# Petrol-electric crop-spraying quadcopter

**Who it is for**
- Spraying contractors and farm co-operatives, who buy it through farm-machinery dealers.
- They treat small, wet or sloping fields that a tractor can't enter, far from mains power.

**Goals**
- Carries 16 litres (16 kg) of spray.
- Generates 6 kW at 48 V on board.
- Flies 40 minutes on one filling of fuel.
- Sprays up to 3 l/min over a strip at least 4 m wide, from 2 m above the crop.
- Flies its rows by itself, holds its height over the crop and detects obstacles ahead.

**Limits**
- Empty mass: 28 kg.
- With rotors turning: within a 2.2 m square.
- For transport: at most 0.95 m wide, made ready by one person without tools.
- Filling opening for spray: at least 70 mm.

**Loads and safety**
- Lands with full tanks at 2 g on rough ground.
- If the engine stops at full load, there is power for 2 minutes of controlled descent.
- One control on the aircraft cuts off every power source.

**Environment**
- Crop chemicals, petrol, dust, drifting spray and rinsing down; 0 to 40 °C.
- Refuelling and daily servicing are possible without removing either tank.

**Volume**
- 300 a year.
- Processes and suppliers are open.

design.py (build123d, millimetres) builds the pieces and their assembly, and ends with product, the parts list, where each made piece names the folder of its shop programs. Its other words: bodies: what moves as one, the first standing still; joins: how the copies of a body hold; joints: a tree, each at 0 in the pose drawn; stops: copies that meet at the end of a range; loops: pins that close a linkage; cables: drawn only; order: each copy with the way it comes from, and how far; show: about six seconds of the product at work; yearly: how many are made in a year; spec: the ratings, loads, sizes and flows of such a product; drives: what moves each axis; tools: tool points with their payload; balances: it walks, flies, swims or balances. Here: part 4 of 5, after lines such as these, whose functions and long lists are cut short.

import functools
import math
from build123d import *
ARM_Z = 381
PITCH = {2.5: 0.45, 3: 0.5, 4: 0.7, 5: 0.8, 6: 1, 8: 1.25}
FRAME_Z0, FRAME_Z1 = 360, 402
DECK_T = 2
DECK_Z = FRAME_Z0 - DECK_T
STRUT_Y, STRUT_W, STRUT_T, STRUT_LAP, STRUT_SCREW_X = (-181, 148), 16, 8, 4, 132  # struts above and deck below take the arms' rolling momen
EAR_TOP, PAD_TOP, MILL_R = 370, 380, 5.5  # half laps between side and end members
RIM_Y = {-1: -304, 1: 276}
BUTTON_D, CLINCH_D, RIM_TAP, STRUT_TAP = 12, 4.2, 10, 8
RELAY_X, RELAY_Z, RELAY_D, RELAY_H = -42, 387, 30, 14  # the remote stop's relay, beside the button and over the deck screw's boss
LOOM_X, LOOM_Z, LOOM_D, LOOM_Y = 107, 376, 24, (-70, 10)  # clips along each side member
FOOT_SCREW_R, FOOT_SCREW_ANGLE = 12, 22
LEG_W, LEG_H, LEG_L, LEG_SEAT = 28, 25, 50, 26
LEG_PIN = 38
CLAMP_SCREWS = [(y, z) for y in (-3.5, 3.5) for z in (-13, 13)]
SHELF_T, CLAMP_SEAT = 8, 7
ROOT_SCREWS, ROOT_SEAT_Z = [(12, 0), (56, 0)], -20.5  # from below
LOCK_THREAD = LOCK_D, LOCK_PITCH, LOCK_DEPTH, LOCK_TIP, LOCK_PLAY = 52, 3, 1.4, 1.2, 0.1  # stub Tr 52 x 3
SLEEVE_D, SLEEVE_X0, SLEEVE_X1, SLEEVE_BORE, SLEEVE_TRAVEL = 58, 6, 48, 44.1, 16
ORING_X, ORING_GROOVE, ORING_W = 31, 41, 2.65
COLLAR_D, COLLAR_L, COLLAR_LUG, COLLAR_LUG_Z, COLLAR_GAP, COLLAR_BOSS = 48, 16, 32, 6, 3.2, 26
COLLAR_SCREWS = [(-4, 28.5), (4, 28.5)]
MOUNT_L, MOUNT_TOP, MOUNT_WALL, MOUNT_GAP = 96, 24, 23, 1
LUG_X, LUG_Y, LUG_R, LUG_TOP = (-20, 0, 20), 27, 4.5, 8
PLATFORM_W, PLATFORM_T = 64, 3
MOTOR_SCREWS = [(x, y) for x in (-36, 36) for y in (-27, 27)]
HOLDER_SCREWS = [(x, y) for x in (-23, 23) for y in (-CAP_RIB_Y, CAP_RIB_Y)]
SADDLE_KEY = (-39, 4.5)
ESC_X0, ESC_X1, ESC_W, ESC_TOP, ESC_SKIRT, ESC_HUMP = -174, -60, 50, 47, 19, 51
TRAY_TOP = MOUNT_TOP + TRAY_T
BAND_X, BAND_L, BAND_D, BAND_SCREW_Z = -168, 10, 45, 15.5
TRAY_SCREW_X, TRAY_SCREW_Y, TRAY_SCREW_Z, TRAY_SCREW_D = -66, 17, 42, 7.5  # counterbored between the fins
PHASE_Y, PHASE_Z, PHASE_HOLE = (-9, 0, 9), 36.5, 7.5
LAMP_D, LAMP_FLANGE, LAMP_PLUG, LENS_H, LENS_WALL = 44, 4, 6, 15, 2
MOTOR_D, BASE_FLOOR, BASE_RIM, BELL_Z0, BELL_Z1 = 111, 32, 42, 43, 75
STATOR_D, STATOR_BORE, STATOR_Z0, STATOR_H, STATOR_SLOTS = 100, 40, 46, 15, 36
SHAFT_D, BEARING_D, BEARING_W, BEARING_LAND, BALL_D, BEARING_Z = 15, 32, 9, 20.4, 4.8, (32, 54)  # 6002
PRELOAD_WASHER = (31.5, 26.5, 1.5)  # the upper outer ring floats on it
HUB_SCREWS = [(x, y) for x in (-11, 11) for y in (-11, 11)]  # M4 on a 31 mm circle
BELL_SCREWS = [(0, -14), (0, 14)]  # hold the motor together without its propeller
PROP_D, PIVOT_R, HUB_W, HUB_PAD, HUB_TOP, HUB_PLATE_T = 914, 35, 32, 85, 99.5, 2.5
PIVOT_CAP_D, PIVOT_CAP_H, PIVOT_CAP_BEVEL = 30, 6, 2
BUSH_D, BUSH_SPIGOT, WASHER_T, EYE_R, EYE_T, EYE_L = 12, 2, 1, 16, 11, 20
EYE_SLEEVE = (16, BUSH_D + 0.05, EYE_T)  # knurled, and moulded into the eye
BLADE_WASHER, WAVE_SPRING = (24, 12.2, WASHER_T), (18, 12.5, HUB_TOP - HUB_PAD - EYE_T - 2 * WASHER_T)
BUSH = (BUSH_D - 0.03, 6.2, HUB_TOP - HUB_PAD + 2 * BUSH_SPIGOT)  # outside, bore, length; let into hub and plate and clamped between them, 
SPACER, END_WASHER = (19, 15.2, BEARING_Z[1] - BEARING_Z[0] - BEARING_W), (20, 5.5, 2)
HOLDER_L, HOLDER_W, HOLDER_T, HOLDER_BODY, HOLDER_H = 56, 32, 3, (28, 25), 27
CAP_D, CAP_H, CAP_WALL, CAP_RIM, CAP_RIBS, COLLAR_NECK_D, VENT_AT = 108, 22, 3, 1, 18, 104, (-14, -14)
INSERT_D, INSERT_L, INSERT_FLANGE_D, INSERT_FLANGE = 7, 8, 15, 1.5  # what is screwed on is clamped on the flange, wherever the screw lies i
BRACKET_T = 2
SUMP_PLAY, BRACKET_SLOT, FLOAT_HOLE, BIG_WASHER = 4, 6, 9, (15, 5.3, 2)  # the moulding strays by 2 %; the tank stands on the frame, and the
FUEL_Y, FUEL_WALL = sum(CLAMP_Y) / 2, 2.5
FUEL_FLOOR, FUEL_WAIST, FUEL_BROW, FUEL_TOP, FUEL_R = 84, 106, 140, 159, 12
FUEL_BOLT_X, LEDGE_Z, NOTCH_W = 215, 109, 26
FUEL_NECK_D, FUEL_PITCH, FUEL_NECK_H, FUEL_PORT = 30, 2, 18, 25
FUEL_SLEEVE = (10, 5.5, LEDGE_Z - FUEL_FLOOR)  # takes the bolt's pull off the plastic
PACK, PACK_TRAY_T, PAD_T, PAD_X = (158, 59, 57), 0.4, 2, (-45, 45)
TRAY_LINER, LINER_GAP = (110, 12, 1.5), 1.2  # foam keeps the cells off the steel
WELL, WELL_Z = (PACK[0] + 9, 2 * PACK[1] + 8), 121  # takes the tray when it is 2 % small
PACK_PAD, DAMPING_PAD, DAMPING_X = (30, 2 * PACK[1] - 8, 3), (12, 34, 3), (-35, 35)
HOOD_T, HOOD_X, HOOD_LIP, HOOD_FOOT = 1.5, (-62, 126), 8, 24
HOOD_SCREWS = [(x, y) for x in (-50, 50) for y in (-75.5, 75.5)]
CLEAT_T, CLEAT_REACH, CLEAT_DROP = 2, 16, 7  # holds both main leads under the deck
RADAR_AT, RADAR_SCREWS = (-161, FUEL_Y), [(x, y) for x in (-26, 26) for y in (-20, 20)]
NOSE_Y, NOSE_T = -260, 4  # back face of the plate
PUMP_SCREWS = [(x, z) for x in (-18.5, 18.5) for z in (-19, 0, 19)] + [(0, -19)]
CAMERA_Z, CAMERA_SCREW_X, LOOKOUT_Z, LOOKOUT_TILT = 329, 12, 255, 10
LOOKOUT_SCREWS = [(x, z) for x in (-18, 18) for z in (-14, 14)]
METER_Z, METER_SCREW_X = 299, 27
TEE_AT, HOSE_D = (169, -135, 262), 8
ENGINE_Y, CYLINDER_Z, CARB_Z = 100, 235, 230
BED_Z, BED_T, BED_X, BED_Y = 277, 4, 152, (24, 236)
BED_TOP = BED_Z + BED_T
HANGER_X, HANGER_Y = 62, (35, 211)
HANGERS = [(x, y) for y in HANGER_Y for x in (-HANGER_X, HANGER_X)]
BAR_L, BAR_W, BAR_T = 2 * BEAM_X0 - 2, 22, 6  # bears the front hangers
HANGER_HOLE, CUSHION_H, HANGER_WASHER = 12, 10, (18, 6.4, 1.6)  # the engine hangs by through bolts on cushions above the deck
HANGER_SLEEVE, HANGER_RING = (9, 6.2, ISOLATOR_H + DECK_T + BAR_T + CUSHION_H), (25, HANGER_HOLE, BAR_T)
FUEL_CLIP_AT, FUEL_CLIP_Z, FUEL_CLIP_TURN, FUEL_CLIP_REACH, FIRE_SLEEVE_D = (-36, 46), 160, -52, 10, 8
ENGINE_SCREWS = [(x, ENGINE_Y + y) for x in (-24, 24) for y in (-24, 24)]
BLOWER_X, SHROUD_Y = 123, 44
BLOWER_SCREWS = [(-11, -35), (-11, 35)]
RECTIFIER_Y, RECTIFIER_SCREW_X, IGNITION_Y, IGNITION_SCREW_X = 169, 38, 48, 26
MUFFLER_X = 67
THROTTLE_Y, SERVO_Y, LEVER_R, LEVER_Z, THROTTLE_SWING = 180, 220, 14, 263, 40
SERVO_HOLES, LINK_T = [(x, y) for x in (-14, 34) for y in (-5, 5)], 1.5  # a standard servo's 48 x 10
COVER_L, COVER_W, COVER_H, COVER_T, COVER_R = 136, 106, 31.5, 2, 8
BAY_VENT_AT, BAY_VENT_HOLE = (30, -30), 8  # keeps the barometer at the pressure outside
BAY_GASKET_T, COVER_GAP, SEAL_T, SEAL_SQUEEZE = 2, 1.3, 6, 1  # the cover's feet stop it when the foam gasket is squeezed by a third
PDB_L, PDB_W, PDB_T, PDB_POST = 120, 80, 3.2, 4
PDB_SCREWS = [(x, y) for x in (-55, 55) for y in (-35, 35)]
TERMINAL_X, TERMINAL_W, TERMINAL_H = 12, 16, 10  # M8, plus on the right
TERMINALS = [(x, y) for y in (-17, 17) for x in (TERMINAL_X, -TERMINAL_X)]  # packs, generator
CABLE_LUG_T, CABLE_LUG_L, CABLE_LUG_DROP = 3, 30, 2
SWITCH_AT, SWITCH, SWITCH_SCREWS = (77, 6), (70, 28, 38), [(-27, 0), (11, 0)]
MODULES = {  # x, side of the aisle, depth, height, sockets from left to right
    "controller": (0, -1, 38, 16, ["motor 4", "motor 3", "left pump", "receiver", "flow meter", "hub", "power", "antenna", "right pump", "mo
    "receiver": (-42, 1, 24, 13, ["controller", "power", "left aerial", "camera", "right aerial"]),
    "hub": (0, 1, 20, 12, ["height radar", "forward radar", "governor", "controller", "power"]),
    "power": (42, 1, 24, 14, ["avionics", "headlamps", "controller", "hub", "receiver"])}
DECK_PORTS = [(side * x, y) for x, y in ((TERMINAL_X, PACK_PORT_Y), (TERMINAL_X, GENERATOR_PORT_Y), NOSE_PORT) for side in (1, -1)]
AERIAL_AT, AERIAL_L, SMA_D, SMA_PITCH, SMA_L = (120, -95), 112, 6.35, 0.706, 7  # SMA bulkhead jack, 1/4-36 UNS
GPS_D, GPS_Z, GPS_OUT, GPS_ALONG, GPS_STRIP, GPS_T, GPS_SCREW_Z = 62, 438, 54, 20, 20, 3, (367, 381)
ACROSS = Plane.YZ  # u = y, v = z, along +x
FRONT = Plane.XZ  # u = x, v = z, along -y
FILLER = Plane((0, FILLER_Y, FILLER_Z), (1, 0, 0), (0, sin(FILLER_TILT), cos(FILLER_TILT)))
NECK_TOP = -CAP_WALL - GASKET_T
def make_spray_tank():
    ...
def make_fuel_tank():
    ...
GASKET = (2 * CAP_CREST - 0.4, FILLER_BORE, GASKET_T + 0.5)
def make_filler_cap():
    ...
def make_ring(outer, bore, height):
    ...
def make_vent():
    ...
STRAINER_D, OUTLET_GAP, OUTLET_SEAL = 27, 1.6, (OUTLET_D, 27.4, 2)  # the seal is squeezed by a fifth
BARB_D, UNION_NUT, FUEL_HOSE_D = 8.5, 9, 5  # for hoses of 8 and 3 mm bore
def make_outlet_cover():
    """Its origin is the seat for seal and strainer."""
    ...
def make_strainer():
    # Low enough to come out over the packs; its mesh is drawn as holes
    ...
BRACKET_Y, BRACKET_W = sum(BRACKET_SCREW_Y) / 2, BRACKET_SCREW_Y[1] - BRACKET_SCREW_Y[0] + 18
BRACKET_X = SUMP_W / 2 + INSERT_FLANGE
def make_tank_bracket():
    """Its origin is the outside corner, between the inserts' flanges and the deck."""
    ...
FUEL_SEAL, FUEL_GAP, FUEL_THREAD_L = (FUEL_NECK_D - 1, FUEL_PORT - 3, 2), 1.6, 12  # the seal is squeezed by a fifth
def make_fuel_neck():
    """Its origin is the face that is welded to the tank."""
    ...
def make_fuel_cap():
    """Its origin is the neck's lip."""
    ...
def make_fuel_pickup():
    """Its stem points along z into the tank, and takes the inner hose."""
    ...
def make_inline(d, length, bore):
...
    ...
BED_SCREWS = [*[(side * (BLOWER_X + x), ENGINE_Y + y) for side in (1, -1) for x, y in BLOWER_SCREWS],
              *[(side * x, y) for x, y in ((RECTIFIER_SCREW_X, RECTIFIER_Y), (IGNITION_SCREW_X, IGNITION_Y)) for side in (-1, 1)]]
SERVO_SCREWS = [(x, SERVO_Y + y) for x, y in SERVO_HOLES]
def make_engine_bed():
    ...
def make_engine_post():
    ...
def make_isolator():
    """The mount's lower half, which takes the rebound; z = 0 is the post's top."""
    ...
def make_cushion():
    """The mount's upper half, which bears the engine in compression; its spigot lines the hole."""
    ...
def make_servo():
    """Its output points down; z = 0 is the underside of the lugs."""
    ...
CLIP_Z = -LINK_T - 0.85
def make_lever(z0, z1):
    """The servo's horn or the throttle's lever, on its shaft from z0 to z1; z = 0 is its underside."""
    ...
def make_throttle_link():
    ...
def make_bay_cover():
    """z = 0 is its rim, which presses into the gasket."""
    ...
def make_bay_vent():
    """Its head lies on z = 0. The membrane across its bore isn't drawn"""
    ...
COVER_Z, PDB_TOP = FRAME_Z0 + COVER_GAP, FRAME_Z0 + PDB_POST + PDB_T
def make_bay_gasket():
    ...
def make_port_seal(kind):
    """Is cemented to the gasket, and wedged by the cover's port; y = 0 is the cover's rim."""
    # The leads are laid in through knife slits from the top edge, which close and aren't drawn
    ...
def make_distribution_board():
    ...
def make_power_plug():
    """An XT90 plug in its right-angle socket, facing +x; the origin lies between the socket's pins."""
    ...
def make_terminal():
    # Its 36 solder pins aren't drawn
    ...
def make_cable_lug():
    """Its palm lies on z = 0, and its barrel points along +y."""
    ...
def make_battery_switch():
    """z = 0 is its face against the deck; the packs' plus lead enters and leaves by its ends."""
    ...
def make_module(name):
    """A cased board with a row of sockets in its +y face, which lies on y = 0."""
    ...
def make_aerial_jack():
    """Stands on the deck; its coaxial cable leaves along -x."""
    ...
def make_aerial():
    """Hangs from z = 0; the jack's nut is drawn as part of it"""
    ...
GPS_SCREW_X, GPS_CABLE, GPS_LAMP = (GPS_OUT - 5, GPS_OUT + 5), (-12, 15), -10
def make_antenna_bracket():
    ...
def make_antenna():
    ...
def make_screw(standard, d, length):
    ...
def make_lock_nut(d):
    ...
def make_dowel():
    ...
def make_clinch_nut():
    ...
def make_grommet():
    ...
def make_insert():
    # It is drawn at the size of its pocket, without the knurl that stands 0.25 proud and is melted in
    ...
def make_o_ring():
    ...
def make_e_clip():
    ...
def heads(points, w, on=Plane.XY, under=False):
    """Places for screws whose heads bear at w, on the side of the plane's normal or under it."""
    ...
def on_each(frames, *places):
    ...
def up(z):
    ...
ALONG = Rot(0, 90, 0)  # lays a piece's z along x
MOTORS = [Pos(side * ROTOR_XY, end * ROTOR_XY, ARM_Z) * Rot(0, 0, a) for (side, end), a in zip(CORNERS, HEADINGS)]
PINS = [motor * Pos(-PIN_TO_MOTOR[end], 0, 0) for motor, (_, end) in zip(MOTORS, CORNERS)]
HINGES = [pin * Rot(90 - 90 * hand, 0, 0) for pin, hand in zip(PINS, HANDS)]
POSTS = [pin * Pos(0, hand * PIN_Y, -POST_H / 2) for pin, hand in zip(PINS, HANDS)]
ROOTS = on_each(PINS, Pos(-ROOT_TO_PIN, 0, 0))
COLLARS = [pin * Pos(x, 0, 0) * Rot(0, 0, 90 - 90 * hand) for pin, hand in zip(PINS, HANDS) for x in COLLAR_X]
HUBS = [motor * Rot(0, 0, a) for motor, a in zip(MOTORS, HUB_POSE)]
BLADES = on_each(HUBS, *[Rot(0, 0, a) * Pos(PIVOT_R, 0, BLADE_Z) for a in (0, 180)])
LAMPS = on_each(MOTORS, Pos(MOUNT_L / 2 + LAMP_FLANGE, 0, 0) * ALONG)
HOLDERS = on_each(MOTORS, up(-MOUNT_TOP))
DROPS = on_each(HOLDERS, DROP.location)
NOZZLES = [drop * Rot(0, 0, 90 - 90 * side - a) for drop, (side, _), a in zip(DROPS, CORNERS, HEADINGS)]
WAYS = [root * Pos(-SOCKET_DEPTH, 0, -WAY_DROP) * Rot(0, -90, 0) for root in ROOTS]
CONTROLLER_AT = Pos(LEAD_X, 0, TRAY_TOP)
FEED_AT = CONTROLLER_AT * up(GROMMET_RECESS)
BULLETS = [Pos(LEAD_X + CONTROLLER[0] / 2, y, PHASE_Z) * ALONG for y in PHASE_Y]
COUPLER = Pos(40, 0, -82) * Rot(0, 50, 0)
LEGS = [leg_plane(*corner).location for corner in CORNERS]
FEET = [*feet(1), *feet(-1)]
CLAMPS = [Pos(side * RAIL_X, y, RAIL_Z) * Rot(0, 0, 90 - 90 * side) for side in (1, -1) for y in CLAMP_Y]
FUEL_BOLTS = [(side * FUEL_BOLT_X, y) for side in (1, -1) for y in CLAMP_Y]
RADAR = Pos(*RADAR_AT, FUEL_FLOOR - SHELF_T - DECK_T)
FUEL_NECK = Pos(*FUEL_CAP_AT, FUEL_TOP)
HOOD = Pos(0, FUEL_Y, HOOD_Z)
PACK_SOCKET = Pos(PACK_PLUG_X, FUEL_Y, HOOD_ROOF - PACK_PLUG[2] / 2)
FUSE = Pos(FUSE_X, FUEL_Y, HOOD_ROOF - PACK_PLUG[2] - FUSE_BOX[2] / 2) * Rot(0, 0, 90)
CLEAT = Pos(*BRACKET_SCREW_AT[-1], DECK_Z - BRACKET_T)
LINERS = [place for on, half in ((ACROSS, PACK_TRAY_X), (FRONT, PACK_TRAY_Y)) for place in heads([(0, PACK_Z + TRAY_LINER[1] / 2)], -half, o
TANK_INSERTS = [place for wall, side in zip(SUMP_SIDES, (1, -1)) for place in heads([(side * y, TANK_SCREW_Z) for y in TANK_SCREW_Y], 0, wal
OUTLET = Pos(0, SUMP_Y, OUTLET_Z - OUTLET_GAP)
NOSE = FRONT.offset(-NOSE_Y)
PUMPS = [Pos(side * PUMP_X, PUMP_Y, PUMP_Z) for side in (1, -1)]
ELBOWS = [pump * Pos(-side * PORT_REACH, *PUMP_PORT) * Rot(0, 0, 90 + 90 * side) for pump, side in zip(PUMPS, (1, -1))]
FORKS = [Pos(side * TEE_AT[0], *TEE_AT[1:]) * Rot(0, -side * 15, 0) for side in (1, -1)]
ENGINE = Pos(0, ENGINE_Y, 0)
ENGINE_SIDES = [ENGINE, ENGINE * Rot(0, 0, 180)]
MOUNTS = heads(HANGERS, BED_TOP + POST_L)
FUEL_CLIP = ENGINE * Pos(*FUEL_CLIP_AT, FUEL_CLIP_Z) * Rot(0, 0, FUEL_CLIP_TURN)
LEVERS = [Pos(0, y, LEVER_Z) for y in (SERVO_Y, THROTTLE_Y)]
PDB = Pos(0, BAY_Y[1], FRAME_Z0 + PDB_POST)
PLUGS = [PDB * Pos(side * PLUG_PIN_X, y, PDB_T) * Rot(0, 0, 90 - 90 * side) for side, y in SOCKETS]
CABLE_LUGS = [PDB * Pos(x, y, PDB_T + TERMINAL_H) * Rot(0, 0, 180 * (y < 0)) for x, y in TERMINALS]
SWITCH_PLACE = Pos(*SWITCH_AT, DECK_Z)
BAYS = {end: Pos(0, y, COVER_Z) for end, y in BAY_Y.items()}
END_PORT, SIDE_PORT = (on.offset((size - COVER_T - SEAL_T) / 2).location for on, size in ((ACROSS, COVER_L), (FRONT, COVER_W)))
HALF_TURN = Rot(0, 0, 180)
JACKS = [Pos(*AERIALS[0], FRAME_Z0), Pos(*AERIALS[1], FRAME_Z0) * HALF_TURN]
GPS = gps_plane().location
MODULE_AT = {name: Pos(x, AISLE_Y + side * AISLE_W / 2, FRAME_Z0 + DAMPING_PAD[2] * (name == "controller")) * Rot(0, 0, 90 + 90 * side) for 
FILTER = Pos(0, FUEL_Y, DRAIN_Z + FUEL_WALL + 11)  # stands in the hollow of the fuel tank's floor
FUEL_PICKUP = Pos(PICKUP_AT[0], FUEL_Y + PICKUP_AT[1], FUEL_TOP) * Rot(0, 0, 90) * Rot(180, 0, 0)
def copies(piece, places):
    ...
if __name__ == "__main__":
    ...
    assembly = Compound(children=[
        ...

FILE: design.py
        *copies(make_dowel(), heads(DOWEL_AT, DECK_Z)),  # Frame dowel
        *copies(make_screw("ISO4762", 4, 16), heads(LAP_SCREW_AT, PAD_TOP)),  # Lap screw
        *copies(make_cross_strut(), [Pos(0, y, FRAME_Z1) for y in STRUT_Y]),  # Cross strut
        *copies(make_screw("ISO10642", 4, 10), heads(STRUT_SCREW_AT, FRAME_Z1)),  # Strut screw
        Pos(0, HANGER_Y[0], FRAME_Z0) * make_hanger_bar(),  # Hanger bar-1
        *copies(make_screw("ISO7380", 4, 8), [*heads(DECK_SCREW_AT, DECK_Z, under=True), *heads(ANGLE_SCREWS, FRAME_Z0)]),  # Deck screw
        *copies(make_screw("ISO10642", 4, 50), heads(RIM_BOLT_AT, FRAME_Z1)),  # Rim bolt
        *copies(make_lock_nut(4), heads(RIM_BOLT_AT, DECK_Z, under=True)),  # Rim nut
        *copies(make_clinch_nut(), [*heads(COVER_SCREWS, DECK_Z, under=True), *on_each(MOTORS, *heads(TRAY_SCREWS, MOUNT_TOP, under=True))]),  # Clinch nut
        *copies(make_way_liner(), WAYS),  # Way liner
        *copies(make_loom_clip(), [Pos(side * LOOM_X, y, FRAME_Z0) for side in (1, -1) for y in LOOM_Y]),  # Loom clip
        *copies(make_grommet(), heads(DECK_PORTS, DECK_Z)),  # Grommet
        *copies(make_ring(CLINCH_D, 3, DECK_T + PDB_POST), heads(PDB_POSTS, DECK_Z)),  # Board standoff
        Pos(0, RIM_Y[1], ARM_Z) * Rot(-90, 0, 0) * make_stop_button(),  # Stop button-1
        Pos(RELAY_X, RIM_Y[1], RELAY_Z) * Rot(-90, 0, 0) * make_stop_relay(),  # Stop relay-1
        SWITCH_PLACE * make_battery_switch(),  # Battery switch-1
        *copies(make_screw("ISO7380", 4, 8), heads(SWITCH_SCREW_AT, FRAME_Z0)),  # Switch screw
        skid_plane(1).location * make_skid(1),  # Right skid-1
        skid_plane(-1).location * make_skid(-1),  # Left skid-1
        *copies(make_leg_socket(), LEGS),  # Leg socket
        *copies(make_screw("ISO4762", 5, 30), heads(LEG_SCREW_AT, PAD_TOP)),  # Leg screw
        *copies(make_screw("ISO7380", 4, 35), on_each(LEGS, *heads([(0, LEG_PIN)], LEG_W / 2, FRONT))),  # Leg bolt
        *copies(make_lock_nut(4), on_each(LEGS, *heads([(0, LEG_PIN)], -LEG_W / 2, FRONT, True))),  # Leg nut
        *copies(make_foot(), FEET),  # Foot
        *copies(make_screw("ISO7380", 3, 6), on_each(FEET, *on_each(FOOT_SCREWS, up(FOOT_SCREW_R)))),  # Foot screw
        *copies(make_root_plug(), ROOTS),  # Root plug
        *copies(make_screw("ISO10642", 3, 8), heads(SEAT_SCREW_AT, FRAME_Z1)),  # Seat screw
        *copies(make_screw("ISO10642", 4, 50), heads(ROOT_BOLT_AT, FRAME_Z1)),  # Root bolt
        *copies(make_lock_nut(4), heads(ROOT_BOLT_AT, DECK_Z, under=True)),  # Root nut
        *copies(make_arm_root(), ROOTS),  # Arm root
        *copies(make_screw("ISO7380", 5, 10), on_each(ROOTS, *heads(ROOT_SCREWS, ROOT_SEAT_Z, under=True))),  # Root screw
        *copies(make_inner_hinge(), HINGES),  # Inner hinge
        *copies(make_outer_hinge(), HINGES),  # Outer hinge
        *copies(make_hinge_pin(), POSTS),  # Hinge pin
        *copies(make_screw("ISO7380", 4, 8), on_each(POSTS, up(PIN_TOP))),  # Pin screw
        *copies(make_o_ring(), on_each(PINS, Pos(ORING_X + ORING_W / 2, 0, 0) * ALONG)),  # Sleeve O-ring
        *copies(make_lock_sleeve(), on_each(HINGES, ACROSS.location)),  # Lock sleeve
        *copies(make_collar(), COLLARS),  # Collar
        *copies(make_screw("ISO4762", 3, 12), on_each(COLLARS, *heads(COLLAR_SCREWS, COLLAR_LUG_Z))),  # Collar screw
        *copies(make_screw("ISO7380", 3, 8), on_each(COLLARS, up(COLLAR_BOSS))),  # Key screw
        *copies(make_arm_tube(-1), [MOTORS[0], MOTORS[3]]),  # Front arm tube
        *copies(make_arm_tube(1), MOTORS[1:3]),  # Rear arm tube
        *copies(make_mount_half(True), MOTORS),  # Motor saddle
        *copies(make_mount_half(False), on_each(MOTORS, Rot(180, 0, 0))),  # Saddle cap
        *copies(make_screw("ISO4762", 4, 16), on_each(MOTORS, *heads(LUGS, -LUG_TOP, under=True))),  # Saddle screw
        *copies(make_screw("ISO7380", 3, 6), on_each(MOTORS, *heads([SADDLE_KEY], MOUNT_WALL, FRONT), *heads([SADDLE_KEY], -MOUNT_WALL, FRONT, True))),  # Saddle key screw
        *copies(make_controller_tray(), on_each(MOTORS, up(MOUNT_TOP))),  # Controller tray
        *copies(make_controller_housing(), MOTORS),  # Controller housing
        *copies(make_controller(), on_each(MOTORS, CONTROLLER_AT)),  # Motor controller
        *copies(make_pad(*THERMAL_PAD), on_each(MOTORS, Pos(THERMAL_PAD_X, 0, (TRAY_TOP + CONTROLLER[2] + ESC_ROOF - THERMAL_PAD[2]) / 2))),  # Thermal pad
        *copies(make_feed_plug(), on_each(MOTORS, FEED_AT)),  # Feed plug
        *copies(make_bullet_plug(), on_each(MOTORS, *BULLETS)),  # Bullet plug
        *copies(make_controller_band(), on_each(MOTORS, Pos(BAND_X, 0, 0))),  # Controller band
        *copies(make_screw("ISO7380", 3, 6), on_each(MOTORS, *heads([BAND_SCREW], ESC_W / 2, FRONT), *heads([BAND_SCREW], -ESC_W / 2, FRONT, True))),  # Band screw
        *copies(make_screw("ISO4762", 3, 20), on_each(MOTORS, *heads(TRAY_SCREWS, TRAY_SCREW_Z))),  # Tray screw
        *copies(make_lead_grommet(), on_each(MOTORS, CONTROLLER_AT)),  # Lead grommet
        *copies(make_phase_bush(), on_each(MOTORS, Pos(-MOTOR_D / 2, 0, PHASE_Z) * ALONG)),  # Phase bush
        *copies(make_motor_base(), MOTORS),  # Motor base
        *copies(make_screw("ISO4762", 4, 10), on_each(MOTORS, *heads(MOTOR_SCREWS, MOUNT_TOP - PLATFORM_T, under=True))),  # Motor screw
        *copies(make_stator(), on_each(MOTORS, up(STATOR_Z0))),  # Stator
        *copies(make_winding(), on_each(MOTORS, up(STATOR_Z0))),  # Winding
        *copies(make_magnet_ring(), on_each(HUBS, up(BELL_Z0 + 1))),  # Magnet ring
        *copies(make_bearing_ring(True), on_each(MOTORS, *map(up, BEARING_Z))),  # Bearing outer ring
        *copies(make_bearing_ring(False), on_each(MOTORS, *map(up, BEARING_Z))),  # Bearing inner ring
        *copies(make_ring(*SPACER), on_each(MOTORS, up(BEARING_Z[0] + BEARING_W))),  # Bearing spacer
        *copies(make_ring(*PRELOAD_WASHER), on_each(MOTORS, up(BEARING_Z[1] - PRELOAD_WASHER[2]))),  # Preload washer
        *copies(make_motor_shaft(), HUBS),  # Motor shaft
        *copies(make_ring(*END_WASHER), on_each(MOTORS, up(BEARING_Z[0] - END_WASHER[2]))),  # Shaft washer
        *copies(make_screw("ISO7380", 5, 10), on_each(MOTORS, *heads([(0, 0)], BEARING_Z[0] - END_WASHER[2], under=True))),  # Shaft screw
        *copies(make_motor_bell(), HUBS),  # Motor bell
        *copies(make_screw("ISO10642", 3, 6), on_each(HUBS, *heads(BELL_SCREWS, BELL_Z1))),  # Bell screw
        *copies(make_propeller_hub(), HUBS),  # Propeller hub
        *copies(make_hub_plate(), on_each(HUBS, up(HUB_TOP))),  # Hub plate
        *copies(make_screw("ISO7380", 4, 35), on_each(HUBS, *heads(HUB_SCREWS, HUB_TOP + HUB_PLATE_T))),  # Hub screw
        *copies(make_ring(*BUSH), on_each(BLADES, up(-WASHER_T - BUSH_SPIGOT))),  # Blade bush
        *copies(make_ring(*BLADE_WASHER), on_each(BLADES, up(-WASHER_T), up(EYE_T))),  # Blade washer
        *copies(make_ring(*WAVE_SPRING), on_each(BLADES, up(EYE_T + WASHER_T))),  # Wave spring
        *copies(make_screw("ISO10642", 6, 30), on_each(BLADES, up(HUB_TOP + PIVOT_CAP_H - BLADE_Z))),  # Blade bolt
        *copies(make_blade(-1), [*BLADES[0:2], *BLADES[4:6]]),  # Clockwise blade
        *copies(make_blade(1), [*BLADES[2:4], *BLADES[6:8]]),  # Anticlockwise blade
        *copies(make_ring(*EYE_SLEEVE), BLADES),  # Blade sleeve
        *copies(make_lamp_base(), LAMPS),  # Lamp base
        *copies(make_lamp_board(), LAMPS),  # Lamp board
        *copies(make_lamp_lens(), LAMPS),  # Lamp lens
        *copies(make_screw("ISO7380", 3, 20), on_each(LAMPS, *heads(LAMP_SCREWS, LENS_H))),  # Lens screw
        *copies(make_nozzle_holder(), HOLDERS),  # Nozzle holder
        *copies(make_screw("ISO4762", 3, 8), on_each(HOLDERS, *heads(HOLDER_SCREWS, -HOLDER_T, under=True))),  # Holder screw
        *copies(make_screw("ISO7380", 3, 30), on_each(HOLDERS, *heads([HOLDER_PIN_AT], -HOLDER_BODY[1] / 2, FRONT, True))),  # Joint screw
        *copies(make_lock_nut(3), on_each(HOLDERS, *heads([HOLDER_PIN_AT], HOLDER_BODY[1] / 2, FRONT))),  # Joint nut
        *copies(make_drop_joint(), DROPS),  # Drop joint
        *copies(make_drop_rod(), DROPS),  # Drop rod
        *copies(make_nozzle_body(), NOZZLES),  # Nozzle body
        *copies(make_screw("ISO7380", 3, 8), on_each(NOZZLES, *heads([NOZZLE_SCREW], 4, FRONT))),  # Nozzle screw
        *copies(make_nozzle_cap(), on_each(NOZZLES, *on_each(BRANCHES, up(BRANCH_L)))),  # Nozzle cap
        *copies(make_nozzle_tip(), on_each(NOZZLES, *on_each(BRANCHES, up(BRANCH_L)))),  # Nozzle tip
        *copies(make_inline(12, 38, HOSE_D - 0.1), on_each(MOTORS, COUPLER)),  # Hose coupler
        Pos() * make_spray_tank(),  # Spray tank-1
        FILLER.location * make_filler_cap(),  # Filler cap-1
        FILLER.location * up(NECK_TOP - 0.25) * make_ring(*GASKET),  # Cap gasket-1
        FILLER.location * Pos(*VENT_AT, -1) * make_vent(),  # Cap vent-1
        OUTLET * make_outlet_cover(),  # Outlet cover-1
        OUTLET * make_strainer(),  # Strainer-1
        OUTLET * up((OUTLET_GAP - OUTLET_SEAL[2]) / 2) * make_ring(*OUTLET_SEAL),  # Outlet seal-1
        *copies(make_insert(), TANK_INSERTS),  # Tank insert
        *copies(make_tank_bracket(), [Pos(BRACKET_X, BRACKET_Y, DECK_Z), Pos(-BRACKET_X, BRACKET_Y, DECK_Z) * HALF_TURN]),  # Tank bracket
        *copies(make_ring(*BIG_WASHER), on_each(TANK_INSERTS, up(INSERT_FLANGE + BRACKET_T))),  # Tank washer
        *copies(make_screw("ISO7380", 5, 12), on_each(TANK_INSERTS, up(INSERT_FLANGE + BRACKET_T + BIG_WASHER[2]))),  # Tank screw
        *copies(make_screw("ISO7380", 4, 10), heads(BRACKET_SCREW_AT[:-1], DECK_Z - BRACKET_T, under=True)),  # Bracket screw
        CLEAT * make_lead_cleat(),  # Lead cleat-1
        CLEAT * up(-CLEAT_T) * Rot(180, 0, 0) * make_screw("ISO7380", 4, 12),  # Cleat screw-1
        *copies(make_tank_clamp(), CLAMPS),  # Tank clamp
        *copies(make_clamp_cap(), CLAMPS),  # Clamp cap
        *copies(make_screw("ISO4762", 3, 12), on_each(CLAMPS, *heads(CLAMP_SCREWS, CLAMP_SEAT, ACROSS))),  # Clamp screw
        Pos(0, FUEL_Y, 0) * make_fuel_tank(),  # Fuel tank-1
        *copies(make_ring(*FUEL_SLEEVE), heads(FUEL_BOLTS, FUEL_FLOOR)),  # Fuel sleeve
        *copies(make_ring(*BIG_WASHER), heads(FUEL_BOLTS, LEDGE_Z)),  # Fuel washer
        *copies(make_screw("ISO4762", 5, 45), heads(FUEL_BOLTS, LEDGE_Z + BIG_WASHER[2])),  # Fuel bolt
        *copies(make_lock_nut(5), [*heads(FUEL_BOLTS[:2], RADAR.position.Z + DECK_T, under=True), *heads(FUEL_BOLTS[2:], RADAR.position.Z, under=True)]),  # Fuel nut
        FUEL_NECK * make_fuel_neck(),  # Fuel neck-1
        FUEL_NECK * up(FUEL_NECK_H) * make_fuel_cap(),  # Fuel cap-1
        FUEL_NECK * up(FUEL_NECK_H + (FUEL_GAP - FUEL_SEAL[2]) / 2) * make_ring(*FUEL_SEAL),  # Fuel seal-1
        FUEL_PICKUP * make_fuel_pickup(),  # Fuel pickup-1
        FILTER * make_inline(12, 20, FUEL_HOSE_D - 0.1),  # Fuel filter-1
        FUEL_CLIP * make_fuel_clip(),  # Fuel clip-1
        FUEL_CLIP * up(FUEL_CLIP_T) * make_screw("ISO7380", 4, 8),  # Clip screw-1
        Pos(0, FUEL_Y, WELL_Z) * make_pack_tray(),  # Pack tray-1
        *copies(make_pad(*PACK_PAD), [Pos(x, FUEL_Y, z) for z in (PACK_Z - PAD_T, HOOD_ROOF - PACK_PAD[2]) for x in PAD_X]),  # Pack pad
        *copies(make_pad(*TRAY_LINER), on_each([Pos(0, FUEL_Y, 0), Pos(0, FUEL_Y, 0) * HALF_TURN], *LINERS)),  # Tray liner
        *copies(make_pack(), [Pos(0, FUEL_Y + side * PACK[1] / 2, PACK_Z) for side in (-1, 1)]),  # Buffer pack
        HOOD * make_pack_hood(),  # Pack hood-1
        FUSE * make_pack_fuse(),  # Pack fuse-1
        PACK_SOCKET * make_pack_plug(),  # Pack plug-1
        *copies(make_screw("ISO7380", 3, 25), on_each([HOOD], *heads(FUSE_SCREW_AT, HOOD_RISE + HOOD_T))),  # Fuse screw
        *copies(make_insert(), on_each([HOOD], *heads(HOOD_SCREWS, -INSERT_FLANGE))),  # Hood insert
        *copies(make_ring(*BIG_WASHER), on_each([HOOD], *heads(HOOD_SCREWS, HOOD_T))),  # Hood washer
        *copies(make_screw("ISO7380", 5, 10), on_each([HOOD], *heads(HOOD_SCREWS, HOOD_T + BIG_WASHER[2]))),  # Hood screw
        RADAR * make_radar_plate(),  # Radar plate-1
        RADAR * make_height_radar(),  # Height radar-1
        *copies(make_screw("ISO7380", 3, 8), on_each([RADAR], *heads(RADAR_SCREWS, DECK_T))),  # Radar screw
        Pos(0, NOSE_Y, DECK_Z) * make_nose_angle(),  # Nose angle-1
        NOSE.location * make_nose_plate(),  # Nose plate-1
        *copies(make_screw("ISO7380", 4, 10), heads(ANGLE_SCREW_AT, NOSE_T, NOSE)),  # Angle screw
        *copies(make_pump(), PUMPS),  # Pump
        *copies(make_pump_rotor(), PUMPS),  # Pump rotor
        *copies(make_pump_elbow(), ELBOWS),  # Pump elbow

        Pos(0, NOSE_Y, METER_Z) * make_flow_meter(),  # Flow meter-1
        *copies(make_screw("ISO4762", 3, 10), heads([*PUMP_SCREW_AT, *METER_SCREW_AT], NOSE_T, NOSE)),  # Pump screw
        Pos(0, NOSE_Y - NOSE_T, CAMERA_Z) * make_camera(),  # Camera-1
        *copies(make_headlamp(), heads([(x, CAMERA_Z) for x in (-HEADLAMP_X, HEADLAMP_X)], NOSE_T + CAMERA_DEPTH - 5, NOSE)),  # Headlamp
        Pos(0, NOSE_Y - NOSE_T, LOOKOUT_Z) * make_forward_radar(),  # Forward radar-1
        *copies(make_screw("ISO7380", 3, 10), heads([*CAMERA_SCREW_AT, *LOOKOUT_SCREW_AT], 0, NOSE, True)),  # Sensor screw
        *copies(make_hose_fork(), FORKS),  # Hose fork
        up(BED_Z) * make_engine_bed(),  # Engine bed-1
        *copies(make_engine_post(), heads(HANGERS, BED_TOP)),  # Engine post
        *copies(make_isolator(), MOUNTS),  # Isolator
        *copies(make_ring(*HANGER_SLEEVE), MOUNTS),  # Hanger sleeve
        *copies(make_ring(*HANGER_RING), heads(HANGERS[2:], FRAME_Z0)),  # Hanger ring
        *copies(make_cushion(), heads(HANGERS, FRAME_Z0 + BAR_T)),  # Cushion
        *copies(make_ring(*HANGER_WASHER), on_each(MOUNTS, up(HANGER_SLEEVE[2]))),  # Hanger washer
        *copies(make_screw("ISO4762", 6, 55), on_each(MOUNTS, up(HANGER_SLEEVE[2] + HANGER_WASHER[2]))),  # Hanger screw
        *copies(make_screw("ISO7380", 6, 12), heads(HANGERS, BED_Z, under=True)),  # Post screw
        *copies(make_screw("ISO4762", 6, 12), heads(ENGINE_SCREWS, BED_TOP)),  # Engine screw
        ENGINE * make_engine(),  # Engine-1
        ENGINE * make_crankshaft(),  # Crankshaft-1
        ENGINE * make_generator_stator(),  # Generator stator-1
        ENGINE * make_generator_guard(),  # Generator guard-1
        *copies(make_shroud(), ENGINE_SIDES),  # Cooling shroud
        *copies(make_plug_cap(), on_each(ENGINE_SIDES, Pos(BLOWER_X + 23, 0, CYLINDER_Z))),  # Spark plug cap
        *copies(make_muffler(), [ENGINE * Pos(side * MUFFLER_X, 0, 0) for side in (1, -1)]),  # Muffler
        ENGINE * Pos(0, 110, CARB_Z) * Rot(-90, 0, 0) * make_air_filter(),  # Air filter-1
        LEVERS[1] * make_lever(CARB_Z - 13.9 - LEVER_Z, 3),  # Throttle lever-1
        *copies(make_blower(), on_each(ENGINE_SIDES, Pos(BLOWER_X, 0, BED_TOP))),  # Blower
        Pos(0, RECTIFIER_Y, BED_TOP) * make_rectifier(),  # Rectifier-1
        Pos(0, IGNITION_Y, BED_TOP) * make_ignition(),  # Ignition-1
        *copies(make_screw("ISO7380", 4, 12), heads(BED_SCREWS, BED_Z, under=True)),  # Bed screw
        Pos(0, SERVO_Y, BED_TOP) * make_servo(),  # Throttle servo-1
        LEVERS[0] * make_lever(0, BED_TOP - 3.1 - LEVER_Z),  # Servo horn-1
        *copies(make_screw("ISO7380", 3, 6), heads(SERVO_SCREWS, BED_TOP + 2.5)),  # Servo screw
        LEVERS[1] * Pos(-LEVER_R, 0, -LINK_T - 0.1) * make_throttle_link(),  # Throttle link-1
        *copies(make_e_clip(), on_each(LEVERS, Pos(-LEVER_R, 0, CLIP_Z + 0.025))),  # Link clip
        PDB * make_distribution_board(),  # Distribution board-1
        *copies(make_screw("ISO7380", 3, 8), on_each([PDB], *heads(PDB_SCREWS, PDB_T))),  # Board screw
        *copies(make_power_plug(), PLUGS),  # Power plug
        *copies(make_terminal(), on_each([PDB], *heads(TERMINALS, PDB_T))),  # Terminal
        *copies(make_cable_lug(), CABLE_LUGS),  # Cable lug
        *copies(make_screw("ISO7380", 8, 10), on_each(CABLE_LUGS, up(CABLE_LUG_T))),  # Terminal screw
        *copies(make_pad(*DAMPING_PAD), [MODULE_AT["controller"] * Pos(x, -MODULES["controller"][2] / 2, -DAMPING_PAD[2]) for x in DAMPING_X]),  # Damping pad
        MODULE_AT["controller"] * make_module("controller"),  # Flight controller-1
        MODULE_AT["receiver"] * make_module("receiver"),  # Receiver-1
        MODULE_AT["hub"] * make_module("hub"),  # Hub board-1
        MODULE_AT["power"] * make_module("power"),  # Power module-1
        *copies(make_aerial_jack(), JACKS),  # Aerial jack
        *copies(make_aerial(), heads(AERIALS, DECK_Z)),  # Aerial
        *copies(make_bay_gasket(), on_each(BAYS.values(), up(-COVER_GAP))),  # Bay gasket
        *copies(make_port_seal("drive"), on_each([BAYS[1]], END_PORT, HALF_TURN * END_PORT)),  # Drive port seal
        *copies(make_port_seal("signal"), on_each([BAYS[-1]], END_PORT, Pos(COVER_T - COVER_L, 0, 0) * END_PORT)),  # Signal port seal
        BAYS[1] * SIDE_PORT * make_port_seal("pack"),  # Pack port seal-1
        BAYS[1] * HALF_TURN * SIDE_PORT * make_port_seal("generator"),  # Generator port seal-1
        *copies(make_port_seal("blank"), on_each([BAYS[-1]], SIDE_PORT, HALF_TURN * SIDE_PORT)),  # Blank port seal
        *copies(make_bay_cover(), BAYS.values()),  # Bay cover
        *copies(make_bay_vent(), on_each(BAYS.values(), Pos(*BAY_VENT_AT, COVER_H))),  # Bay vent
        *copies(make_screw("ISO7380", 3, 8), heads(COVER_SCREWS, COVER_Z + COVER_T)),  # Cover screw
        GPS * make_antenna_bracket(),  # Antenna bracket-1
        GPS * Pos(GPS_OUT, 0, GPS_Z) * make_antenna(),  # Antenna-1
        *copies(make_screw("ISO7380", 3, 8), on_each([GPS], *heads([(0, z) for z in GPS_SCREW_Z], GPS_T, ACROSS), *heads([(x, 0) for x in GPS_SCREW_X], GPS_Z - GPS_T, under=True))),  # Antenna screw
    ])


# ---------------------------------------------------------------- The product
ALLOY, PROFILE, SHEET = "aluminium 6061-T6", "aluminium 6063-T6", "aluminium 5052-H32"
ANODISED, MOTOR_GREY, BLADE_GREY, CARBON = "#18181a aluminium", "#2a2a2d aluminium", "#47454a plastic", "#232325 plastic"
BLACK, WHITE, STAINLESS = "#161618 plastic", "white plastic", "stainless steel"
MOTOR_KIT = "frameless outrunner motor 10015, 36 slots 42 poles, 100 rpm/V, 48 V 120 A peak"
PROPELLER = "folding propeller blades 36 x 9, carbon-filled nylon with moulded-in bronze sleeves, weighed and balanced in pairs, 5000 rpm"
GENSET = "two-stroke twin-cylinder engine 120 cc with starter motor generator, 48 V 6000 W"
PUMP = "diaphragm pump with brushless motor, 48 V 40 W, 3.5 l/min at 4 bar"
NOZZLE = "twin flat-fan nozzle 110-01 with anti-drip valve and bayonet caps"
OUTLET_SET = "tank outlet cover 38 x 4 with hose barb, 50 mesh strainer and EPDM seal"
FUEL_CAP = "vented fuel cap M30 x 2 with NBR seal"
CAMERA = "120 degree camera with two LED lamps, 12 V 7 W"
SERVO = "servo 6 V 0.8 N m"
MOUNT = "fail-safe two-part rubber mount 22 mm for an M6 through bolt, with its sleeve"


def made(folder, material=ALLOY, finish=ANODISED, **more):
    return {"folder": folder, "material": material, "finish": finish, **more}


def bought(name, material, finish, grams, **more):
    return {"bought": name, "material": material, "finish": finish, "grams": grams, **more}


def thread(male, d, start, end, pitch=None):
    return {"male": male, "d": d, "pitch": pitch or PITCH[d], "from": list(start), "to": list(end)}


def sockets(d, w0, w1, points, on=Plane.XY):
    return [thread(False, d, on.from_local_coords((u, v, w0)), on.from_local_coords((u, v, w1))) for u, v in points]


INSERT = bought("flanged melt-in insert M5, knurl 7.5 x 8 for a 7 mm hole, with a 15 mm flange", "brass", "brass", 3.3, threads=sockets(5, INSERT_FLANGE, -INSERT_L, [(0, 0)]))
PIECES = {
    "Deck": made("deck"),
    "Right side member": made("right_side_member"),
    "Left side member": made("left_side_member"),
    "Nose member": made("nose_member"),
    "Tail member": made("tail_member"),
    "Frame dowel": {"bought": "ISO2338 4x20"},
    "Lap screw": {"bought": "ISO4762 M4x16", "finish": STAINLESS},
    "Cross strut": made("cross_strut"),
    "Strut screw": {"bought": "ISO10642 M4x10", "finish": STAINLESS},
    "Hanger bar": made("hanger_bar"),
    "Deck screw": {"bought": "ISO7380 M4x8", "finish": STAINLESS},
    "Rim bolt": {"bought": "ISO10642 M4x50", "finish": STAINLESS},
    "Rim nut": {"bought": "ISO10511 M4"},
    "Clinch nut": {"bought": "CLINCH M3"},
    "Way liner": made("way_liner", "rubber EPDM", "black rubber"),
    "Loom clip": bought("self-adhesive cable clip for a 24 mm bundle", "PA6", BLACK, 3),
    "Grommet": bought("open grommet for a 20 mm hole in 2 mm sheet", "rubber EPDM", "black rubber", 1),
    "Board standoff": {"bought": "STANDOFF M3x6"},
    "Stop button": bought("latching stop button M12 IP67 with two break contacts, 60 V 1 A", "stainless steel 304", BLACK, 12, threads=[thread(True, BUTTON_D, (0, 0, 0), (0, 0, -12), 1)]),
    "Stop relay": bought("latching 2.4 GHz radio relay M12 IP67 with hand reset and two break contacts, 60 V 1 A, bound to the remote control as a second receiver", "PA6", BLACK, 15,
                         threads=[thread(True, BUTTON_D, (0, 0, 0), (0, 0, -12), 1)]),
    "Battery switch": bought("solid-state battery switch with pre-charge, charge counter and CAN, IP67, 60 V 400 A", "aluminium", ANODISED, 190, threads=sockets(4, 0, -8, SWITCH_SCREWS)),
    "Switch screw": {"bought": "ISO7380 M4x8", "finish": STAINLESS},
    "Right skid": made("right_skid"),
    "Left skid": made("left_skid"),
    "Leg socket": made("leg_socket"),
    "Leg screw": {"bought": "ISO4762 M5x30", "finish": STAINLESS},
    "Leg bolt": {"bought": "ISO7380 M4x35", "finish": STAINLESS},
    "Leg nut": {"bought": "ISO10511 M4"},
    "Foot": made("foot", "rubber EPDM", "black rubber"),
    "Foot screw": {"bought": "ISO7380 M3x6", "finish": STAINLESS},
    "Root plug": made("root_plug", PROFILE, ANODISED),
    "Seat screw": {"bought": "ISO10642 M3x8", "finish": STAINLESS},
    "Root bolt": {"bought": "ISO10642 M4x50", "finish": STAINLESS},
    "Root nut": {"bought": "ISO10511 M4"},
    "Arm root": made("arm_root", "PA6-GF30", CARBON),
    "Root screw": {"bought": "ISO7380 M5x10", "finish": STAINLESS},
    "Inner hinge": made("inner_hinge"),
    "Outer hinge": made("outer_hinge"),
    "Hinge pin": made("hinge_pin", "stainless steel 303", STAINLESS),
    "Pin screw": {"bought": "ISO7380 M4x8", "finish": STAINLESS},
    "Sleeve O-ring": {"bought": "ORING 41x2"},
    "Lock sleeve": made("lock_sleeve"),
    "Collar": made("collar"),
    "Collar screw": {"bought": "ISO4762 M3x12", "finish": STAINLESS},
    "Key screw": {"bought": "ISO7380 M3x8", "finish": STAINLESS},
    "Front arm tube": bought("roll-wrapped 3K carbon tube 40 x 36, cut to 333", "carbon fibre", CARBON, 122),
    "Rear arm tube": bought("roll-wrapped 3K carbon tube 40 x 36, cut to 353", "carbon fibre", CARBON, 130),
    "Motor saddle": made("motor_saddle", PROFILE, ANODISED),
    "Saddle cap": made("saddle_cap", PROFILE, ANODISED),
    "Saddle screw": {"bought": "ISO4762 M4x16", "finish": STAINLESS},
    "Saddle key screw": {"bought": "ISO7380 M3x6", "finish": STAINLESS},
    "Controller tray": made("controller_tray"),
    "Controller housing": made("controller_housing"),
    "Motor controller": bought("potted field-oriented motor controller with a keyed supply socket and bullet sockets for the phases, IP67, 48 V 150 A", "aluminium", ANODISED, 90),
    "Thermal pad": bought("thermal gap pad 40 x 36 x 1.2, 6 W/mK", "silicone", "grey rubber", 4.5),
    "Feed plug": bought("keyed two-pole plug with latch, 4 mm contacts, 60 V 90 A", "PA6", BLACK, 6),
    "Bullet plug": bought("insulated bullet plug 5 mm, 120 A", "brass", BLACK, 3),
    "Controller band": made("controller_band"),
    "Band screw": {"bought": "ISO7380 M3x6", "finish": STAINLESS},
    "Tray screw": {"bought": "ISO4762 M3x20", "finish": STAINLESS},
    "Lead grommet": bought("long-nose grommet for a 20 mm hole", "rubber EPDM", "black rubber", 1),
    "Phase bush": made("phase_bush", "rubber EPDM", "black rubber"),
    "Motor base": made("motor_base", ALLOY, MOTOR_GREY),
    "Motor screw": {"bought": "ISO4762 M4x10", "finish": STAINLESS},
    "Stator": bought(MOTOR_KIT, "electrical steel M270-35A", "steel", 320),
    "Winding": bought(MOTOR_KIT, "copper", "copper", 170),
    "Magnet ring": bought(MOTOR_KIT, "steel", "nickel", 140),
    "Bearing outer ring": {"bought": "BEARING 6002"},
    "Bearing inner ring": {"bought": "BEARING 6002"},
    "Bearing spacer": made("bearing_spacer", ALLOY, "aluminium"),
    "Preload washer": bought("bearing preload wave washer 31.5 x 26.5, free height 3.5, 100 N at 1.5", "stainless spring steel 301", STAINLESS, 0.7),
    "Motor shaft": made("motor_shaft", "stainless steel 303", STAINLESS),
    "Shaft washer": made("shaft_washer", "stainless steel 304", STAINLESS),
    "Shaft screw": {"bought": "ISO7380 M5x10", "finish": STAINLESS},
    "Motor bell": made("motor_bell", ALLOY, MOTOR_GREY),
    "Bell screw": {"bought": "ISO10642 M3x6", "finish": STAINLESS},
    "Propeller hub": made("propeller_hub", "aluminium 7075-T6", ANODISED),
    "Hub plate": made("hub_plate"),
    "Hub screw": {"bought": "ISO7380 M4x35", "finish": STAINLESS},
    "Blade bush": made("blade_bush", "stainless steel 303", STAINLESS),
    "Blade washer": bought("polymer thrust washer 12 x 24 x 1", "acetal (POM)", BLACK, 0.5),
    "Wave spring": bought("wave spring 18 x 12.5, free height 2.6, 50 N at 1.5", "stainless spring steel 301", STAINLESS, 0.3),
    "Blade bolt": {"bought": "ISO10642 M6x30", "finish": STAINLESS},
    "Clockwise blade": bought(PROPELLER, "carbon fibre", BLADE_GREY, 103),
    "Anticlockwise blade": bought(PROPELLER, "carbon fibre", BLADE_GREY, 103),
    "Blade sleeve": bought(PROPELLER, "phosphor bronze", "bronze", 8.4),
    "Lamp base": made("lamp_base", ALLOY, "aluminium"),
    "Lamp board": made("lamp_board", "FR4", "white plastic"),
    "Lamp lens": made("lamp_lens", "PC", "clear"),
    "Lens screw": {"bought": "ISO7380 M3x20", "finish": STAINLESS},
    "Nozzle holder": made("nozzle_holder"),
    "Holder screw": {"bought": "ISO4762 M3x8", "finish": STAINLESS},
    "Joint screw": {"bought": "ISO7380 M3x30", "finish": STAINLESS},
    "Joint nut": {"bought": "ISO10511 M3"},
    "Drop joint": made("drop_joint", "rubber EPDM", "black rubber"),
    "Drop rod": made("drop_rod"),
    "Nozzle body": bought(NOZZLE, "acetal (POM)", BLACK, 42, threads=sockets(3, -0.6, -4, [NOZZLE_SCREW], FRONT)),
    "Nozzle screw": {"bought": "ISO7380 M3x8", "finish": STAINLESS},
    "Nozzle cap": bought(NOZZLE, "acetal (POM)", "#d81e1e plastic", 6),
    "Nozzle tip": bought(NOZZLE, "acetal (POM)", "#f2c414 plastic", 1.5),
    "Hose coupler": bought("push-fit hose coupler 8 mm", "acetal (POM)", BLACK, 6),
    "Spray tank": made("spray_tank", "HDPE", "#f97412 plastic"),
    "Filler cap": made("filler_cap", "PP", "#1470e0 plastic"),
    "Cap gasket": made("cap_gasket", "rubber EPDM", "black rubber"),
    "Cap vent": bought("push-in tank breather valve 8 mm", "rubber FKM", WHITE, 3),
    "Outlet cover": bought(OUTLET_SET, "PP", WHITE, 16),
    "Strainer": bought(OUTLET_SET, "stainless steel 316", STAINLESS, 8),
    "Outlet seal": bought(OUTLET_SET, "rubber EPDM", "black rubber", 1),
    "Tank insert": INSERT,
    "Tank bracket": made("tank_bracket", SHEET, ANODISED),
    "Tank washer": bought("heavy washer DIN 7349 M5", "stainless steel 304", STAINLESS, 2.4),
    "Tank screw": {"bought": "ISO7380 M5x12", "finish": STAINLESS},
    "Bracket screw": {"bought": "ISO7380 M4x10", "finish": STAINLESS},
    "Lead cleat": bought("rubber-lined P-clip for two 9 mm leads", "stainless steel 304", STAINLESS, 7),
    "Cleat screw": {"bought": "ISO7380 M4x12", "finish": STAINLESS},
    "Tank clamp": made("tank_clamp"),
    "Clamp cap": made("clamp_cap"),
    "Clamp screw": {"bought": "ISO4762 M3x12", "finish": STAINLESS},
    "Fuel tank": made("fuel_tank", "HDPE", "#dbe4dc plastic"),
    "Fuel sleeve": made("fuel_sleeve"),
    "Fuel washer": bought("heavy washer DIN 7349 M5", "stainless steel 304", STAINLESS, 2.4),
    "Fuel bolt": {"bought": "ISO4762 M5x45", "finish": STAINLESS},
    "Fuel nut": {"bought": "ISO7040 M5"},
    "Fuel neck": bought("spin-weld filler neck M30 x 2", "HDPE", "#dbe4dc plastic", 7, threads=[thread(True, FUEL_NECK_D, (0, 0, FUEL_NECK_H), (0, 0, 2), FUEL_PITCH)]),
    "Fuel cap": bought(FUEL_CAP, "PA6", BLACK, 8, threads=[thread(False, FUEL_NECK_D, (0, 0, -FUEL_THREAD_L), (0, 0, FUEL_GAP), FUEL_PITCH)]),
    "Fuel seal": bought(FUEL_CAP, "rubber NBR", "black rubber", 0.7),
    "Fuel pickup": bought("spin-weld tank elbow with union nut and a socket for an inner hose, for fuel hose 5 x 3", "HDPE", "#dbe4dc plastic", 3),
    "Fuel filter": bought("weighted fuel filter for the end of a tank hose, 3 mm bore", "brass", "brass", 11),
    "Fuel clip": bought("P-clip for an 8 mm hose", "stainless steel 304", STAINLESS, 3),
    "Clip screw": {"bought": "ISO7380 M4x8", "finish": STAINLESS},
    "Pack tray": made("pack_tray", "stainless steel 304", STAINLESS),
    "Pack pad": made("pack_pad", "foam", "black foam"),
    "Tray liner": made("tray_liner", "foam", "black foam"),
    "Buffer pack": bought("LiPo battery 6S 22.2 V 10 Ah 35C with protection board and thermistor", "lithium polymer", BLACK, 1300),
    "Pack hood": made("pack_hood", SHEET, ANODISED),
    "Pack fuse": bought("fuse holder with bolt-down fuse, 58 V 300 A", "PA6", BLACK, 40, threads=sockets(3, FUSE_BOX[2] / 2, FUSE_BOX[2] / 2 - FUSE_TAP, FUSE_NUTS)),
    "Pack plug": bought("anti-spark plug with its screw-on socket and lead boots, two poles, 300 A", "PA6", BLACK, 70),
    "Fuse screw": {"bought": "ISO7380 M3x25", "finish": STAINLESS},
    "Hood insert": INSERT,
    "Hood washer": bought("heavy washer DIN 7349 M5", "stainless steel 304", STAINLESS, 2.4),
    "Hood screw": {"bought": "ISO7380 M5x10", "finish": STAINLESS},
    "Radar plate": made("radar_plate"),
    "Height radar": bought("terrain radar 24 GHz, CAN, 12 V 2 W", "PC", BLACK, 85, threads=sockets(3, 0, -7, RADAR_SCREWS)),
    "Radar screw": {"bought": "ISO7380 M3x8", "finish": STAINLESS},
    "Nose angle": made("nose_angle", PROFILE, ANODISED),
    "Nose plate": made("nose_plate", "phenolic laminate", CARBON),
    "Angle screw": {"bought": "ISO7380 M4x10", "finish": STAINLESS},
    "Pump": bought(PUMP, "PA6-GF30", BLACK, 270, threads=sockets(3, PUMP_FACE, PUMP_FACE - 7, PUMP_SCREWS, FRONT)),
    "Pump rotor": bought(PUMP, "steel", "steel", 70),
    "Pump elbow": bought("push-fit stem elbow 8 mm", "acetal (POM)", BLACK, 5),
    "Flow meter": bought("turbine flow meter 0.3 to 6 l/min with twin outlet, 5 V", "acetal (POM)", BLACK, 45, threads=sockets(3, 0, -7, [(x, 0) for x, _ in METER_SCREW_AT], FRONT)),
    "Pump screw": {"bought": "ISO4762 M3x10", "finish": STAINLESS},
    "Camera": bought(CAMERA, "ABS", BLACK, 60, threads=sockets(3, 0, 7, [(x, 0) for x, _ in CAMERA_SCREW_AT], FRONT)),
    "Headlamp": bought(CAMERA, "PC", "chrome", 3),
    "Forward radar": bought("obstacle radar 24 GHz, CAN, 12 V 2 W", "PC", "#2b2c30 plastic", 110, threads=sockets(3, 0, 7, LOOKOUT_SCREWS, FRONT)),
    "Sensor screw": {"bought": "ISO7380 M3x10", "finish": STAINLESS},
    "Hose fork": bought("push-fit Y fitting 8 mm", "acetal (POM)", BLACK, 10),
    "Engine bed": made("engine_bed", ALLOY, "aluminium"),
    "Engine post": made("engine_post", ALLOY, "aluminium"),
    "Isolator": bought(MOUNT, "rubber CR", "black rubber", 9),
    "Hanger sleeve": bought(MOUNT, "stainless steel 304", STAINLESS, 11),
    "Cushion": bought(MOUNT, "rubber CR", "black rubber", 4),
    "Hanger ring": made("hanger_ring"),
    "Hanger washer": bought("large washer ISO 7093 M6", "stainless steel 304", STAINLESS, 2.8),
    "Hanger screw": {"bought": "ISO4762 M6x55", "finish": STAINLESS},
    "Post screw": {"bought": "ISO7380 M6x12", "finish": STAINLESS},
    "Engine screw": {"bought": "ISO4762 M6x12", "finish": STAINLESS},
    "Engine": bought(GENSET, "aluminium", "#38383a paint", 2500,
                     threads=[*sockets(6, BED_Z, BED_Z - 12, [(x, y - ENGINE_Y) for x, y in ENGINE_SCREWS]), *sockets(4, FUEL_CLIP_Z, FUEL_CLIP_Z - 8, [FUEL_CLIP_AT])]),
    "Crankshaft": bought(GENSET, "steel", "blackened steel", 1350),
    "Generator stator": bought(GENSET, "copper", "copper", 1000),
    "Generator guard": bought(GENSET, "aluminium", ANODISED, 240),
    "Cooling shroud": bought(GENSET, "aluminium", "#303034 paint", 110),
    "Spark plug cap": bought(GENSET, "stainless steel 304", STAINLESS, 20),
    "Muffler": bought(GENSET, "aluminium", "aluminium", 150),
    "Air filter": bought(GENSET, "foam", "black foam", 35),
    "Throttle lever": bought(GENSET, "brass", "brass", 14),
    "Blower": bought("ducted cooling blower 12 V 18 W", "PA6-GF30", "#303034 plastic", 120, threads=sockets(4, 0, 9, BLOWER_SCREWS)),
    "Rectifier": bought("rectifier and starter with engine governor and 12 V outlet, 48 V 150 A", "aluminium", ANODISED, 420, threads=sockets(4, 0, 9, [(-RECTIFIER_SCREW_X, 0), (RECTIFIER_SCREW_X, 0)])),
    "Ignition": bought("twin capacitor-discharge ignition with cut-off input, 12 V 1 A", "aluminium", ANODISED, 150, threads=sockets(4, 0, 9, [(-IGNITION_SCREW_X, 0), (IGNITION_SCREW_X, 0)])),
    "Bed screw": {"bought": "ISO7380 M4x12", "finish": STAINLESS},
    "Throttle servo": bought(SERVO, "PA6", BLACK, 52),
    "Servo horn": bought(SERVO, "aluminium", "aluminium", 4),
    "Servo screw": {"bought": "ISO7380 M3x6", "finish": STAINLESS},
    "Throttle link": made("throttle_link", "stainless steel 304", STAINLESS),
    "Link clip": {"bought": "DIN6799 2.3"},
    "Distribution board": made("distribution_board", "FR4", "green plastic"),
    "Board screw": {"bought": "ISO7380 M3x8", "finish": STAINLESS},
    "Power plug": bought("XT90 right-angle socket with its plug, 90 A", "PA6", "#f0c020 plastic", 18),
    "Terminal": bought("solder terminal M8 with 36 pins, 350 A", "brass", "tin", 16, threads=sockets(8, TERMINAL_H, 1, [(0, 0)])),
    "Cable lug": bought("crimp cable lug 25 mm2 for M8", "copper", "tin", 10),
    "Terminal screw": {"bought": "ISO7380 M8x10", "finish": STAINLESS},
    "Damping pad": made("damping_pad", "foam", "black foam"),
    "Flight controller": bought("agricultural flight controller with IMU and barometer, 5 V 3 W", "aluminium", "aluminium", 90),
    "Receiver": bought("2.4 GHz 12-channel receiver with 5.8 GHz video link, 12 V 4 W", "ABS", BLACK, 35),
    "Hub board": bought("CAN hub board in a case, five ports, 12 V 0.5 W", "ABS", BLACK, 12),
    "Power module": bought("power module, 48 V to 12 V 4 A and 5 V 3 A, each outlet limited", "aluminium", ANODISED, 35),
    "Aerial jack": bought("SMA bulkhead jack, right-angled, on its coaxial lead", "brass", "brass", 5, threads=[thread(True, SMA_D, (0, 0, 0), (0, 0, -DECK_T - SMA_L), SMA_PITCH)]),
    "Aerial": bought("whip aerial 2.4 and 5.8 GHz with SMA plug", "ABS", BLACK, 9, threads=[thread(False, SMA_D, (0, 0, 0), (0, 0, -SMA_L - 1), SMA_PITCH)]),
    "Bay gasket": made("bay_gasket", "foam", "black foam"),
    "Drive port seal": made("drive_port_seal", "rubber EPDM", "black rubber"),
    "Signal port seal": made("signal_port_seal", "rubber EPDM", "black rubber"),
    "Pack port seal": made("pack_port_seal", "rubber EPDM", "black rubber"),
    "Generator port seal": made("generator_port_seal", "rubber EPDM", "black rubber"),
    "Blank port seal": made("blank_port_seal", "rubber EPDM", "black rubber"),
    "Bay cover": made("bay_cover", "ASA", BLACK),
    "Bay vent": bought("snap-in membrane vent for an 8 mm hole, IP67", "PA6", BLACK, 0.6),
    "Cover screw": {"bought": "ISO7380 M3x8", "finish": STAINLESS},
    "Antenna bracket": made("antenna_bracket", SHEET, ANODISED),
    "Antenna": bought("satellite antenna with compass, CAN, 5 V 1 W", "ASA", WHITE, 45, threads=sockets(3, 0, 6, [(x - GPS_OUT, 0) for x in GPS_SCREW_X])),
    "Antenna screw": {"bought": "ISO7380 M3x8", "finish": STAINLESS},
}


def point(frame, *local):
    return [round(c, 3) for c in (frame * Pos(*local)).position]


def way(frame, *local):
    return [round(c, 6) for c in ((frame * Pos(*local)).position - frame.position).normalized()]


def some(name, first, last=None):
    return [f"{name}-{n}" for n in range(first, (last or first) + 1)]


def of(k, name, each=1):
    """The copies of a piece on arm k."""
    return some(name, k * each + 1, (k + 1) * each)


def put(names, direction=None, travel=30, **more):
    return {"put": [names] if isinstance(names, str) else names, **({"from": list(direction), "travel": travel} if direction else {}), **more}


def group(name, steps, direction=None, travel=30, **more):
    return [{"group": name, "steps": steps}, put(f"@{name}", direction, travel, **more)]


UP, DOWN, AHEAD, ASTERN = [0, 0, 1], [0, 0, -1], [0, -1, 0], [0, 1, 0]
TUBES = ["Front arm tube-1", "Rear arm tube-1", "Rear arm tube-2", "Front arm tube-2"]
BLADE_NAMES = [f"{hand} blade-{n}" for first in (1, 3) for hand in ("Clockwise", "Anticlockwise") for n in (first, first + 1)]
SKIDS, SIDE_MEMBERS = ["Right skid-1", "Left skid-1"], ["Right side member-1", "Left side member-1"]
LOCK_TURN = 360 * SLEEVE_TRAVEL / LOCK_PITCH
bodies, joins, joints, stops, drives, arm_steps, propeller_steps, cables = {"frame": ["Deck-1"]}, [], [], [], [], [], [], []
